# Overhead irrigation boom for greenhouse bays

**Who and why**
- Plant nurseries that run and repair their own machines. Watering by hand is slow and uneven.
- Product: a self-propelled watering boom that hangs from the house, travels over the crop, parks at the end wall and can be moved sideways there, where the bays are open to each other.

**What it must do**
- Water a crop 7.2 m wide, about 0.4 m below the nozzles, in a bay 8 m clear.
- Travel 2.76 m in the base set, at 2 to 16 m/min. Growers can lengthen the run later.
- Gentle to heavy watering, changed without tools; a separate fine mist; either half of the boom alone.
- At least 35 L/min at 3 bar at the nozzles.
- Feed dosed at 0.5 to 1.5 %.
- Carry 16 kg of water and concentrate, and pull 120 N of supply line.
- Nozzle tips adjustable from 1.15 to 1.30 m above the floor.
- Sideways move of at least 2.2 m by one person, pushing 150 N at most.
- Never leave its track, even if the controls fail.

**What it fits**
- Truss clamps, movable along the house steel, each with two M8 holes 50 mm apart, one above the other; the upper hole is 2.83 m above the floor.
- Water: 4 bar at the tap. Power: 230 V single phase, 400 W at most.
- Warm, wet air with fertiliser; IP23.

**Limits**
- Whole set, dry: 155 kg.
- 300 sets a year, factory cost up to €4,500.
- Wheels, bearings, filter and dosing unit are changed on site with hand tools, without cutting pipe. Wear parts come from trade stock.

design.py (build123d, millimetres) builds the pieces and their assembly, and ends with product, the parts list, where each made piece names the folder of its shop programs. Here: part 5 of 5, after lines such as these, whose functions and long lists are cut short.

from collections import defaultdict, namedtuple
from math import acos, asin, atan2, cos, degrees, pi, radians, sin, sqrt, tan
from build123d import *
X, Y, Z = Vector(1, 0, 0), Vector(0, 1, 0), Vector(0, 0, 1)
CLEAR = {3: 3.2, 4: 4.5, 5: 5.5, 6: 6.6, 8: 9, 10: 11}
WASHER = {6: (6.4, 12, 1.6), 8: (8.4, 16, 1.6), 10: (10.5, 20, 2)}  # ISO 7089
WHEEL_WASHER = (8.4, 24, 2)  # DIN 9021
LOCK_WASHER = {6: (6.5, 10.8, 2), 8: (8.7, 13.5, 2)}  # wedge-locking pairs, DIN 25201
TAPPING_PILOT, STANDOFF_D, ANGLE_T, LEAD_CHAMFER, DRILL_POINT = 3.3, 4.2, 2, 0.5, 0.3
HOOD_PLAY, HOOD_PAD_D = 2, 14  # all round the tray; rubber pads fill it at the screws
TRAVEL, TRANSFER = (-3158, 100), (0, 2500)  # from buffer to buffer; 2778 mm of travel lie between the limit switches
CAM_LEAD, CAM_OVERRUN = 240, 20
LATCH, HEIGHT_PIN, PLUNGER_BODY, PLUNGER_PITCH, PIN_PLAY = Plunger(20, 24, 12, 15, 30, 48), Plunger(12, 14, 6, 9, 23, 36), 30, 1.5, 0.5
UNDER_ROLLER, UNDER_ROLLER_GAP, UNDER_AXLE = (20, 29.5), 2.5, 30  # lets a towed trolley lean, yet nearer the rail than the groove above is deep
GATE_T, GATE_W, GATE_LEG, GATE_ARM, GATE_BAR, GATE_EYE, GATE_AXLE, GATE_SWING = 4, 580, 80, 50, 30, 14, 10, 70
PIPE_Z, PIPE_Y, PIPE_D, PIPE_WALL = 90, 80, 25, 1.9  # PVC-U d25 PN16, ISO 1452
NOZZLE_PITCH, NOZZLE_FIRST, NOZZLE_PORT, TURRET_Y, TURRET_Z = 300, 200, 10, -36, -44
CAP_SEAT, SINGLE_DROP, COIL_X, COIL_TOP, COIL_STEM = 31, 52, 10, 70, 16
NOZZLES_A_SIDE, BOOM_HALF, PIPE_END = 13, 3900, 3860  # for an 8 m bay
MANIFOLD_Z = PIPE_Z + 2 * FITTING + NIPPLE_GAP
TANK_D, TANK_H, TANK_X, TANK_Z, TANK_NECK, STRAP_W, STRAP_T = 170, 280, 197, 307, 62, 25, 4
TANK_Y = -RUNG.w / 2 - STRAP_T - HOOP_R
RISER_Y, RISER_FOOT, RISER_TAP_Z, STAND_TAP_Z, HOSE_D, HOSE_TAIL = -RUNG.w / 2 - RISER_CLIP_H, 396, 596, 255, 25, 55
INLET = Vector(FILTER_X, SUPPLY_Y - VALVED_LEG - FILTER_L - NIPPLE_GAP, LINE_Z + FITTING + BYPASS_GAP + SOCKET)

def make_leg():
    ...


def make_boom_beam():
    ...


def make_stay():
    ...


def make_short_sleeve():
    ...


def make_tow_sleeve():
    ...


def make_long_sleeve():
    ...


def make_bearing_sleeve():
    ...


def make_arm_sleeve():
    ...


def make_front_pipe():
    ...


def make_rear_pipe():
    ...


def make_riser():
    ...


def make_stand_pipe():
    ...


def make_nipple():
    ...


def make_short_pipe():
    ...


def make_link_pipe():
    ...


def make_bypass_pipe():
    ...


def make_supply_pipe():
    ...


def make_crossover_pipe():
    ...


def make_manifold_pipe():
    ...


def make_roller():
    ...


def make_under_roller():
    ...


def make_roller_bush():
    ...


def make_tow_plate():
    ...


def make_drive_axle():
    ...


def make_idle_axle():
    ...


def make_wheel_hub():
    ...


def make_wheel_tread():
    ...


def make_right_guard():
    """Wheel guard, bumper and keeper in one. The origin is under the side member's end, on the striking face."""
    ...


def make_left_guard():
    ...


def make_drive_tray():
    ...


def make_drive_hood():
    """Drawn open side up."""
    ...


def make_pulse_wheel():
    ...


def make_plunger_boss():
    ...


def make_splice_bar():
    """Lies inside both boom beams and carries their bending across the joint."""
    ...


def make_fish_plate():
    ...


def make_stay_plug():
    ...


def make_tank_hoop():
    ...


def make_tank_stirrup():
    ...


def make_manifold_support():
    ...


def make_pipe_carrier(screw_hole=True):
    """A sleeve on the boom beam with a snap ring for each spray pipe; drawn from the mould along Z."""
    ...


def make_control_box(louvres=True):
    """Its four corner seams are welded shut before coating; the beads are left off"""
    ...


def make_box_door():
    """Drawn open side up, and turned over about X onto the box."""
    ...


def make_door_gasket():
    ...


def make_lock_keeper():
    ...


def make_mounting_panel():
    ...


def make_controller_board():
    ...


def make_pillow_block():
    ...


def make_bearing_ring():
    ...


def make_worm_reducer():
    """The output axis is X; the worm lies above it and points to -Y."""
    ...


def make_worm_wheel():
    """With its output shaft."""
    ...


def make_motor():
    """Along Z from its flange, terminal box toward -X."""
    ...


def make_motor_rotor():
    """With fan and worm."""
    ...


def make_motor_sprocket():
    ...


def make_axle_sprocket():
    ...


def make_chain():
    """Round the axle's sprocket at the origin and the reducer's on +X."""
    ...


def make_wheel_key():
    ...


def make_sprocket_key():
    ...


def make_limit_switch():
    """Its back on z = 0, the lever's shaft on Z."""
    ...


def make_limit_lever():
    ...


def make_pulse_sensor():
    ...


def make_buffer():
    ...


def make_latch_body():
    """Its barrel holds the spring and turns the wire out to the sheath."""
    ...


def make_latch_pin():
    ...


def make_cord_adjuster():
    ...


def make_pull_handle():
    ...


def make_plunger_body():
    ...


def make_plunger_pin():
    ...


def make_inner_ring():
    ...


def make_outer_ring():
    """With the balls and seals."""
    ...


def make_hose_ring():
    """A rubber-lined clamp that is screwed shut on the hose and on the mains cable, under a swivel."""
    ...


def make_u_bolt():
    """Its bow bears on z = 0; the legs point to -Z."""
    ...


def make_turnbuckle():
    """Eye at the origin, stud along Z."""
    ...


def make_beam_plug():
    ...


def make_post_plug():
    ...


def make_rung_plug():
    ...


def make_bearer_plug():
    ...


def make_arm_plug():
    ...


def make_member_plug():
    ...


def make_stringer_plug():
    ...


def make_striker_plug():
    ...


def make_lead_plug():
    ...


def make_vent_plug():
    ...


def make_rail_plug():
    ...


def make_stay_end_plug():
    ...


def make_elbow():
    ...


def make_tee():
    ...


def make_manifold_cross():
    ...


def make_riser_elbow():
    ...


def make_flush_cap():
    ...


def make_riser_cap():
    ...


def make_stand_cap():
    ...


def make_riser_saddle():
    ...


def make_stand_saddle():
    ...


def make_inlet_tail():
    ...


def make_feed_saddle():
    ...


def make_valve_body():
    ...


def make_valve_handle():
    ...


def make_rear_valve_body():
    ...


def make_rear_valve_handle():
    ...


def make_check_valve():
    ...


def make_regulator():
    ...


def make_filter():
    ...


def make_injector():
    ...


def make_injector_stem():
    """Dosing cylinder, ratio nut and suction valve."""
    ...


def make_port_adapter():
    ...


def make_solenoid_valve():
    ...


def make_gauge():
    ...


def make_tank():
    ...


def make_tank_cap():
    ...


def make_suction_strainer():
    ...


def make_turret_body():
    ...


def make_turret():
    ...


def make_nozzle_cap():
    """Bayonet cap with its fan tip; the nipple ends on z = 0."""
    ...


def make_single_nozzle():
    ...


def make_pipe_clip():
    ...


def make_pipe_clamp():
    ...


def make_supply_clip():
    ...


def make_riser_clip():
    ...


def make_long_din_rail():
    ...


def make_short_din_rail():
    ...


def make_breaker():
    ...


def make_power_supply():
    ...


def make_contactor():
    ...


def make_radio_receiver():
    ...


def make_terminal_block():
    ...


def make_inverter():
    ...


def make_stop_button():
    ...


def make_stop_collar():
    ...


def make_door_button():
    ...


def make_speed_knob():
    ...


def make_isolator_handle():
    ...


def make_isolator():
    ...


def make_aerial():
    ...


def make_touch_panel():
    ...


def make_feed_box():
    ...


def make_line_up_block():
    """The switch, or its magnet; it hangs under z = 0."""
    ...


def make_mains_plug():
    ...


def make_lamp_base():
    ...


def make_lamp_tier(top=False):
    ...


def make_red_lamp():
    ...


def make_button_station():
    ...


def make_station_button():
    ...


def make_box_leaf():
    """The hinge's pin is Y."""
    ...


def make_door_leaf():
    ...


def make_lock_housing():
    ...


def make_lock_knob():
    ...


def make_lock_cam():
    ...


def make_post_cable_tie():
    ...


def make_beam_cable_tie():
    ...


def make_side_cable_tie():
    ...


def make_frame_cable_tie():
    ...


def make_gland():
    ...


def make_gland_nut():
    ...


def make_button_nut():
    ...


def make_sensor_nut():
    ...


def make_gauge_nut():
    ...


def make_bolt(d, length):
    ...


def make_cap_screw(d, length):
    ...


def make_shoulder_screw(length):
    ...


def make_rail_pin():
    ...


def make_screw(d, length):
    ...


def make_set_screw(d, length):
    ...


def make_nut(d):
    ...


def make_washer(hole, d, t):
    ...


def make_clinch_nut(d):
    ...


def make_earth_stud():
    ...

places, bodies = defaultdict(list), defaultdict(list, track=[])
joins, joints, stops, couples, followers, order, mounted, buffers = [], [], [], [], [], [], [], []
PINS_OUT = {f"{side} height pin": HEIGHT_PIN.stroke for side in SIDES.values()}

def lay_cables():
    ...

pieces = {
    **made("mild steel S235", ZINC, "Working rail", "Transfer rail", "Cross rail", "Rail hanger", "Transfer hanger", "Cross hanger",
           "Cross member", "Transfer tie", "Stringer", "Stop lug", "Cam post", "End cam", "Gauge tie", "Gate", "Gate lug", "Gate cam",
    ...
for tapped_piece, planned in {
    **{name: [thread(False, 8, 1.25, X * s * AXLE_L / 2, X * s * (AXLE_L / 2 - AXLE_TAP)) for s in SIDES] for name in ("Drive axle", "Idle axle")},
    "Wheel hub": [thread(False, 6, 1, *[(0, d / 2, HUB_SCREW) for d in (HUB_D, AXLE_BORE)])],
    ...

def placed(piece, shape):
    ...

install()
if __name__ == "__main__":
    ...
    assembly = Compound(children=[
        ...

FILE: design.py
        *placed("Tank hoop", make_tank_hoop()),  # Tank hoop
        *placed("Tank stirrup", make_tank_stirrup()),  # Tank stirrup
        *placed("Right guard", make_right_guard()),  # Right guard
        *placed("Left guard", make_left_guard()),  # Left guard
        *placed("Leg", make_leg()),  # Leg
        *placed("Fish plate", make_fish_plate()),  # Fish plate
        *placed("Stay", make_stay()),  # Stay
        *placed("Stay plug", make_stay_plug()),  # Stay plug
        *placed("Tow plate", make_tow_plate()),  # Tow plate
        *placed("Plunger boss", make_plunger_boss()),  # Plunger boss
        *placed("Short sleeve", make_short_sleeve()),  # Short sleeve
        *placed("Tow sleeve", make_tow_sleeve()),  # Tow sleeve
        *placed("Long sleeve", make_long_sleeve()),  # Long sleeve
        *placed("Bearing sleeve", make_bearing_sleeve()),  # Bearing sleeve
        *placed("Arm sleeve", make_arm_sleeve()),  # Arm sleeve
        *placed("Roller bush", make_roller_bush()),  # Roller bush
        *placed("Drive axle", make_drive_axle()),  # Drive axle
        *placed("Idle axle", make_idle_axle()),  # Idle axle
        *placed("Pulse wheel", make_pulse_wheel()),  # Pulse wheel
        *placed("Wheel hub", make_wheel_hub()),  # Wheel hub
        *placed("Boom beam", make_boom_beam()),  # Boom beam
        *placed("Splice bar", make_splice_bar()),  # Splice bar
        *placed("Manifold support", make_manifold_support()),  # Manifold support
        *placed("Drive tray", make_drive_tray()),  # Drive tray
        *placed("Drive hood", make_drive_hood()),  # Drive hood
        *placed("Control box", make_control_box()),  # Control box
        *placed("Box door", make_box_door()),  # Box door
        *placed("Lock keeper", make_lock_keeper()),  # Lock keeper
        *placed("Mounting panel", make_mounting_panel()),  # Mounting panel
        *placed("Wheel tread", make_wheel_tread()),  # Wheel tread
        *placed("Door gasket", make_door_gasket()),  # Door gasket
        *placed("Pipe carrier", make_pipe_carrier()),  # Pipe carrier
        *placed("Front pipe", make_front_pipe()),  # Front pipe
        *placed("Rear pipe", make_rear_pipe()),  # Rear pipe
        *placed("Riser", make_riser()),  # Riser
        *placed("Nipple", make_nipple()),  # Nipple
        *placed("Short pipe", make_short_pipe()),  # Short pipe
        *placed("Link pipe", make_link_pipe()),  # Link pipe
        *placed("Bypass pipe", make_bypass_pipe()),  # Bypass pipe
        *placed("Supply pipe", make_supply_pipe()),  # Supply pipe
        *placed("Crossover pipe", make_crossover_pipe()),  # Crossover pipe
        *placed("Manifold pipe", make_manifold_pipe()),  # Manifold pipe
        *placed("Stand pipe", make_stand_pipe()),  # Stand pipe
        *placed("Controller board", make_controller_board()),  # Controller board
        *placed("Trolley roller", make_roller()),  # Trolley roller
        *placed("Transfer wheel", make_roller()),  # Transfer wheel
        *placed("Under roller", make_under_roller()),  # Under roller
        *placed("Inner ring", make_inner_ring()),  # Inner ring
        *placed("Outer ring", make_outer_ring()),  # Outer ring
        *placed("Pillow block", make_pillow_block()),  # Pillow block
        *placed("Bearing ring", make_bearing_ring()),  # Bearing ring
        *placed("Worm reducer", make_worm_reducer()),  # Worm reducer
        *placed("Worm wheel", make_worm_wheel()),  # Worm wheel
        *placed("Motor", make_motor()),  # Motor
        *placed("Motor rotor", make_motor_rotor()),  # Motor rotor
        *placed("Motor sprocket", make_motor_sprocket()),  # Motor sprocket
        *placed("Axle sprocket", make_axle_sprocket()),  # Axle sprocket
        *placed("Chain", make_chain()),  # Chain
        *placed("Wheel key", make_wheel_key()),  # Wheel key
        *placed("Sprocket key", make_sprocket_key()),  # Sprocket key
        *placed("Wheel washer", make_washer(*WHEEL_WASHER)),  # Wheel washer
        *placed("Limit switch", make_limit_switch()),  # Limit switch
        *placed("Limit lever", make_limit_lever()),  # Limit lever
        *placed("Pulse sensor", make_pulse_sensor()),  # Pulse sensor
        *placed("Sensor nut", make_sensor_nut()),  # Sensor nut
        *placed("Buffer", make_buffer()),  # Buffer
        *placed("Latch body", make_latch_body()),  # Latch body
        *placed("Latch pin", make_latch_pin()),  # Latch pin
        *placed("Cord adjuster", make_cord_adjuster()),  # Cord adjuster
        *placed("Pull handle", make_pull_handle()),  # Pull handle
        *placed("Shoulder screw 8x10", make_shoulder_screw(GATE_AXLE)),  # Shoulder screw 8x10
        *placed("Shoulder screw 8x30", make_shoulder_screw(UNDER_AXLE)),  # Shoulder screw 8x30
        *placed("Rail pin", make_rail_pin()),  # Rail pin
        *placed("Hood pad", make_washer(CLEAR[4], HOOD_PAD_D, HOOD_PLAY)),  # Hood pad
        *placed("Plunger body", make_plunger_body()),  # Plunger body
        *placed("Plunger pin", make_plunger_pin()),  # Plunger pin
        *placed("Lock washer M6", make_washer(*LOCK_WASHER[6])),  # Lock washer M6
        *placed("Lock washer M8", make_washer(*LOCK_WASHER[8])),  # Lock washer M8
        *placed("Hose ring", make_hose_ring()),  # Hose ring
        *placed("U-bolt", make_u_bolt()),  # U-bolt
        *placed("Turnbuckle", make_turnbuckle()),  # Turnbuckle
        *placed("Beam plug", make_beam_plug()),  # Beam plug
        *placed("Post plug", make_post_plug()),  # Post plug
        *placed("Rung plug", make_rung_plug()),  # Rung plug
        *placed("Bearer plug", make_bearer_plug()),  # Bearer plug
        *placed("Arm plug", make_arm_plug()),  # Arm plug
        *placed("Member plug", make_member_plug()),  # Member plug
        *placed("Stringer plug", make_stringer_plug()),  # Stringer plug
        *placed("Lead plug", make_lead_plug()),  # Lead plug
        *placed("Striker plug", make_striker_plug()),  # Striker plug
        *placed("Vent plug", make_vent_plug()),  # Vent plug
        *placed("Rail plug", make_rail_plug()),  # Rail plug
        *placed("Stay end plug", make_stay_end_plug()),  # Stay end plug
        *placed("Elbow", make_elbow()),  # Elbow
        *placed("Tee", make_tee()),  # Tee
        *placed("Manifold cross", make_manifold_cross()),  # Manifold cross
        *placed("Riser elbow", make_riser_elbow()),  # Riser elbow
        *placed("Flush cap", make_flush_cap()),  # Flush cap
        *placed("Riser cap", make_riser_cap()),  # Riser cap
        *placed("Stand cap", make_stand_cap()),  # Stand cap
        *placed("Riser saddle", make_riser_saddle()),  # Riser saddle
        *placed("Stand saddle", make_stand_saddle()),  # Stand saddle
        *placed("Inlet tail", make_inlet_tail()),  # Inlet tail
        *placed("Feed saddle", make_feed_saddle()),  # Feed saddle
        *placed("Valve body", make_valve_body()),  # Valve body
        *placed("Valve handle", make_valve_handle()),  # Valve handle
        *placed("Rear valve body", make_rear_valve_body()),  # Rear valve body
        *placed("Rear valve handle", make_rear_valve_handle()),  # Rear valve handle
        *placed("Check valve", make_check_valve()),  # Check valve
        *placed("Regulator", make_regulator()),  # Regulator
        *placed("Filter", make_filter()),  # Filter
        *placed("Injector", make_injector()),  # Injector
        *placed("Injector stem", make_injector_stem()),  # Injector stem
        *placed("Port adapter", make_port_adapter()),  # Port adapter
        *placed("Solenoid valve", make_solenoid_valve()),  # Solenoid valve
        *placed("Gauge", make_gauge()),  # Gauge
        *placed("Gauge nut", make_gauge_nut()),  # Gauge nut
        *placed("Tank", make_tank()),  # Tank
        *placed("Tank cap", make_tank_cap()),  # Tank cap
        *placed("Suction strainer", make_suction_strainer()),  # Suction strainer
        *placed("Turret body", make_turret_body()),  # Turret body
        *placed("Turret", make_turret()),  # Turret
        *placed("Green cap", make_nozzle_cap()),  # Green cap
        *placed("Yellow cap", make_nozzle_cap()),  # Yellow cap
        *placed("Red cap", make_nozzle_cap()),  # Red cap
        *placed("Single nozzle", make_single_nozzle()),  # Single nozzle
        *placed("Mist cap", make_nozzle_cap()),  # Mist cap
        *placed("Pipe clip", make_pipe_clip()),  # Pipe clip
        *placed("Pipe clamp", make_pipe_clamp()),  # Pipe clamp
        *placed("Supply clip", make_supply_clip()),  # Supply clip
        *placed("Riser clip", make_riser_clip()),  # Riser clip
        *placed("Long DIN rail", make_long_din_rail()),  # Long DIN rail
        *placed("Short DIN rail", make_short_din_rail()),  # Short DIN rail
        *placed("Breaker", make_breaker()),  # Breaker
        *placed("Power supply", make_power_supply()),  # Power supply
        *placed("Contactor", make_contactor()),  # Contactor
        *placed("Radio receiver", make_radio_receiver()),  # Radio receiver
        *placed("Terminal block", make_terminal_block()),  # Terminal block
        *placed("Mains plug", make_mains_plug()),  # Mains plug
        *placed("Feed box", make_feed_box()),  # Feed box
        *placed("Line-up switch", make_line_up_block()),  # Line-up switch
        *placed("Line-up magnet", make_line_up_block()),  # Line-up magnet
        *placed("Isolator", make_isolator()),  # Isolator
        *placed("Isolator handle", make_isolator_handle()),  # Isolator handle
        *placed("Aerial", make_aerial()),  # Aerial
        *placed("Touch panel", make_touch_panel()),  # Touch panel
        *placed("Inverter", make_inverter()),  # Inverter
        *placed("Stop button", make_stop_button()),  # Stop button
        *placed("Stop collar", make_stop_collar()),  # Stop collar
        *placed("Start button", make_door_button()),  # Start button
        *placed("Halt button", make_door_button()),  # Halt button
        *placed("Speed knob", make_speed_knob()),  # Speed knob
        *placed("Button nut", make_button_nut()),  # Button nut
        *placed("Lamp base", make_lamp_base()),  # Lamp base
        *placed("Green lamp", make_lamp_tier()),  # Green lamp
        *placed("Amber lamp", make_lamp_tier()),  # Amber lamp
        *placed("Red lamp", make_red_lamp()),  # Red lamp
        *placed("Button station", make_button_station()),  # Button station
        *placed("Red station button", make_station_button()),  # Red station button
        *placed("Black station button", make_station_button()),  # Black station button
        *placed("Box leaf", make_box_leaf()),  # Box leaf
        *placed("Door leaf", make_door_leaf()),  # Door leaf
        *placed("Lock housing", make_lock_housing()),  # Lock housing
        *placed("Lock knob", make_lock_knob()),  # Lock knob
        *placed("Lock cam", make_lock_cam()),  # Lock cam
        *placed("Post cable tie", make_post_cable_tie()),  # Post cable tie
        *placed("Beam cable tie", make_beam_cable_tie()),  # Beam cable tie
        *placed("Side cable tie", make_side_cable_tie()),  # Side cable tie
        *placed("Frame cable tie", make_frame_cable_tie()),  # Frame cable tie
        *placed("Gland", make_gland()),  # Gland
        *placed("Gland nut", make_gland_nut()),  # Gland nut
        *placed("Bolt M6x25", make_bolt(6, 25)),  # Bolt M6x25
        *placed("Bolt M6x30", make_bolt(6, 30)),  # Bolt M6x30
        *placed("Bolt M6x40", make_bolt(6, 40)),  # Bolt M6x40
        *placed("Bolt M6x45", make_bolt(6, 45)),  # Bolt M6x45
        *placed("Bolt M6x55", make_bolt(6, 55)),  # Bolt M6x55
        *placed("Bolt M8x35", make_bolt(8, 35)),  # Bolt M8x35
        *placed("Bolt M8x50", make_bolt(8, 50)),  # Bolt M8x50
        *placed("Bolt M8x55", make_bolt(8, 55)),  # Bolt M8x55
        *placed("Bolt M8x70", make_bolt(8, 70)),  # Bolt M8x70
        *placed("Bolt M8x80", make_bolt(8, 80)),  # Bolt M8x80
        *placed("Bolt M10x80", make_bolt(10, 80)),  # Bolt M10x80
        *placed("Cap screw M8x16", make_cap_screw(8, 16)),  # Cap screw M8x16
        *placed("Screw M3x8", make_screw(3, 8)),  # Screw M3x8
        *placed("Screw M4x10", make_screw(4, 10)),  # Screw M4x10
        *placed("Screw M4x30", make_screw(4, 30)),  # Screw M4x30
        *placed("Screw M5x12", make_screw(5, 12)),  # Screw M5x12
        *placed("Screw M5x16", make_screw(5, 16)),  # Screw M5x16
        *placed("Set screw M6x6", make_set_screw(6, 6)),  # Set screw M6x6
        *placed("Set screw M6x10", make_set_screw(6, 10)),  # Set screw M6x10
        *placed("Nut M6", make_nut(6)),  # Nut M6
        *placed("Nut M8", make_nut(8)),  # Nut M8
        *placed("Nut M10", make_nut(10)),  # Nut M10
        *placed("Washer M6", make_washer(*WASHER[6])),  # Washer M6
        *placed("Washer M8", make_washer(*WASHER[8])),  # Washer M8
        *placed("Washer M10", make_washer(*WASHER[10])),  # Washer M10
        *placed("Clinch nut M4", make_clinch_nut(4)),  # Clinch nut M4
        *placed("Clinch nut M6", make_clinch_nut(6)),  # Clinch nut M6
        *placed("Tapping screw", make_screw(4.2, 13)),  # Tapping screw
        *placed("Standoff", make_washer(3, STANDOFF_D, 12)),  # Standoff
        *placed("Earth stud", make_earth_stud()),  # Earth stud
        *placed("Earth bolt", make_bolt(6, 40)),  # Earth bolt
    ])

    product = {
        "name": "Twin-rail greenhouse irrigation boom",
        "yearly": 300,
        "pieces": pieces, "bodies": bodies, "joins": joins, "joints": joints, "stops": stops, "couples": couples, "followers": followers,
        # 1.7 N m x 15 x 0.8 x 18 / 16 x 0.97 = 22 N m at the axle; the inverter limits it to 10 N m running and 15 starting, on 30 mm of radius
        "drives": [{"joint": "travel", "by": ["Motor-1", "Motor rotor-1"], "rated": 330, "peak": 500, "speed": 267, "brake": False}],
        "tools": [{"on": "Manifold cross-1", "at": [0, PIPE_Y, MANIFOLD_Z], "payload_kg": 16}],  # water in all pipes and 5 kg in the tank, as one point
        # 230 V, 10 A: plug with 30 mA trip, festoon cable 3 x 1.5 mm2, feed box, second festoon, terminal block, isolator, breaker.
        #   The feed box's contactor is held in by both line-up switches in series (24 V, 2 x 0.25 mm2): with the frame off line the carriage is dead.
        #   Earth goes to the frame's bolt and to the studs of box, door and drive tray; the track is bolted to the house's steel.
        #   Breaker, contactor, inverter (2.5 A, 3.7 A peak), cable 4 x 1 mm2, motor (1.4 A). There is no brake; both ramps take 1 s.
        # 24 V, 2.5 A: power supply, fused on the controller board. 5 V, 0.5 A: made on the board.
        #   The stop button opens the 24 V of the contactor's coil (0.13 A) and of the three solenoid valves (0.21 A each, 2 x 0.5 mm2).
        #   The main valve shuts all water off; the other two choose the left and the right turret line.
        #   The board's transistors (0.5 A each) switch these four, the lamp's tiers and the inverter's two directions.
        #   Each limit switch opens its direction's line by a transistor of its own, whatever the program does.
        #   Inputs: both limit switches, pulse sensor, button station, door controls, radio (aerial on the box). No two plugs are alike.
        #   The touch panel (24 V, 0.17 A, RS-485) keeps the clock and sets start times, passes, zones and sides.
        "cables": lay_cables(),
        "order": order,
        "show": [{"move": {**PINS_OUT, "latch cord": LATCH.stroke}, "seconds": 0.2},
                 {"move": {"transfer": 700, "height": 100}, "seconds": 1.1},
                 {"move": {"transfer": 0, **{f"turret {k + 1}": 120 for k in range(2 * NOZZLES_A_SIDE)}}, "seconds": 1.1},
                 {"move": dict.fromkeys([*PINS_OUT, "latch cord"], 0), "seconds": 0.2},
                 {"move": {"travel": -1400}, "seconds": 5.3, "steady": True}],
        "stands": False, "mounted": mounted,
        "spec": {
            "grams": 155000,
            "size": [2 * BOOM_HALF + 8, None, None], "volts": 230, "watts": 400, "ip": 23,
            "work": [{"drive": "travel", "by": "motor", "out": "travel", "travel": TRAVEL[1] - TRAVEL[0] - 2 * CAM_LEAD, "newtons": 120, "rated": 330}],
            "loads": [{"on": "Manifold cross-1", "newtons": 30}, {"on": "Tank stirrup-1", "newtons": 60, "at": [TANK_X, TANK_Y, TANK_Z]},
                      {"on": "Hose ring-1", "newtons": 120, "way": Y}, {"in": "Front pipe-1", "bar": 6}, {"in": "Riser-1", "bar": 6}],
            "flows": [{"of": "water", "bar": 4, "in": INLET + Z * (HOSE_TAIL - 3),
                       "out": [3 - HOSE_TAIL, RISER_Y, RISER_TAP_Z], "open": {"inlet valve": 0}, "shut": {"inlet valve": 90}, "bore": 15},
                      {"of": "water", "bar": 3, "in": [3 - HOSE_TAIL, PIPE_Y, STAND_TAP_Z],
                       "out": [NOZZLE_FIRST, TURRET_Y - PIPE_Y, PIPE_Z + TURRET_Z - CAP_SEAT - 8], "bore": 4},
                      {"of": "water", "bar": 3, "in": [3 - HOSE_TAIL, PIPE_Y, STAND_TAP_Z], "out": [NOZZLE_FIRST, PIPE_Y, PIPE_Z - SINGLE_DROP - 8],
                       "open": {"right rear valve": 0}, "shut": {"right rear valve": 90}, "bore": 4}],
        },
    }
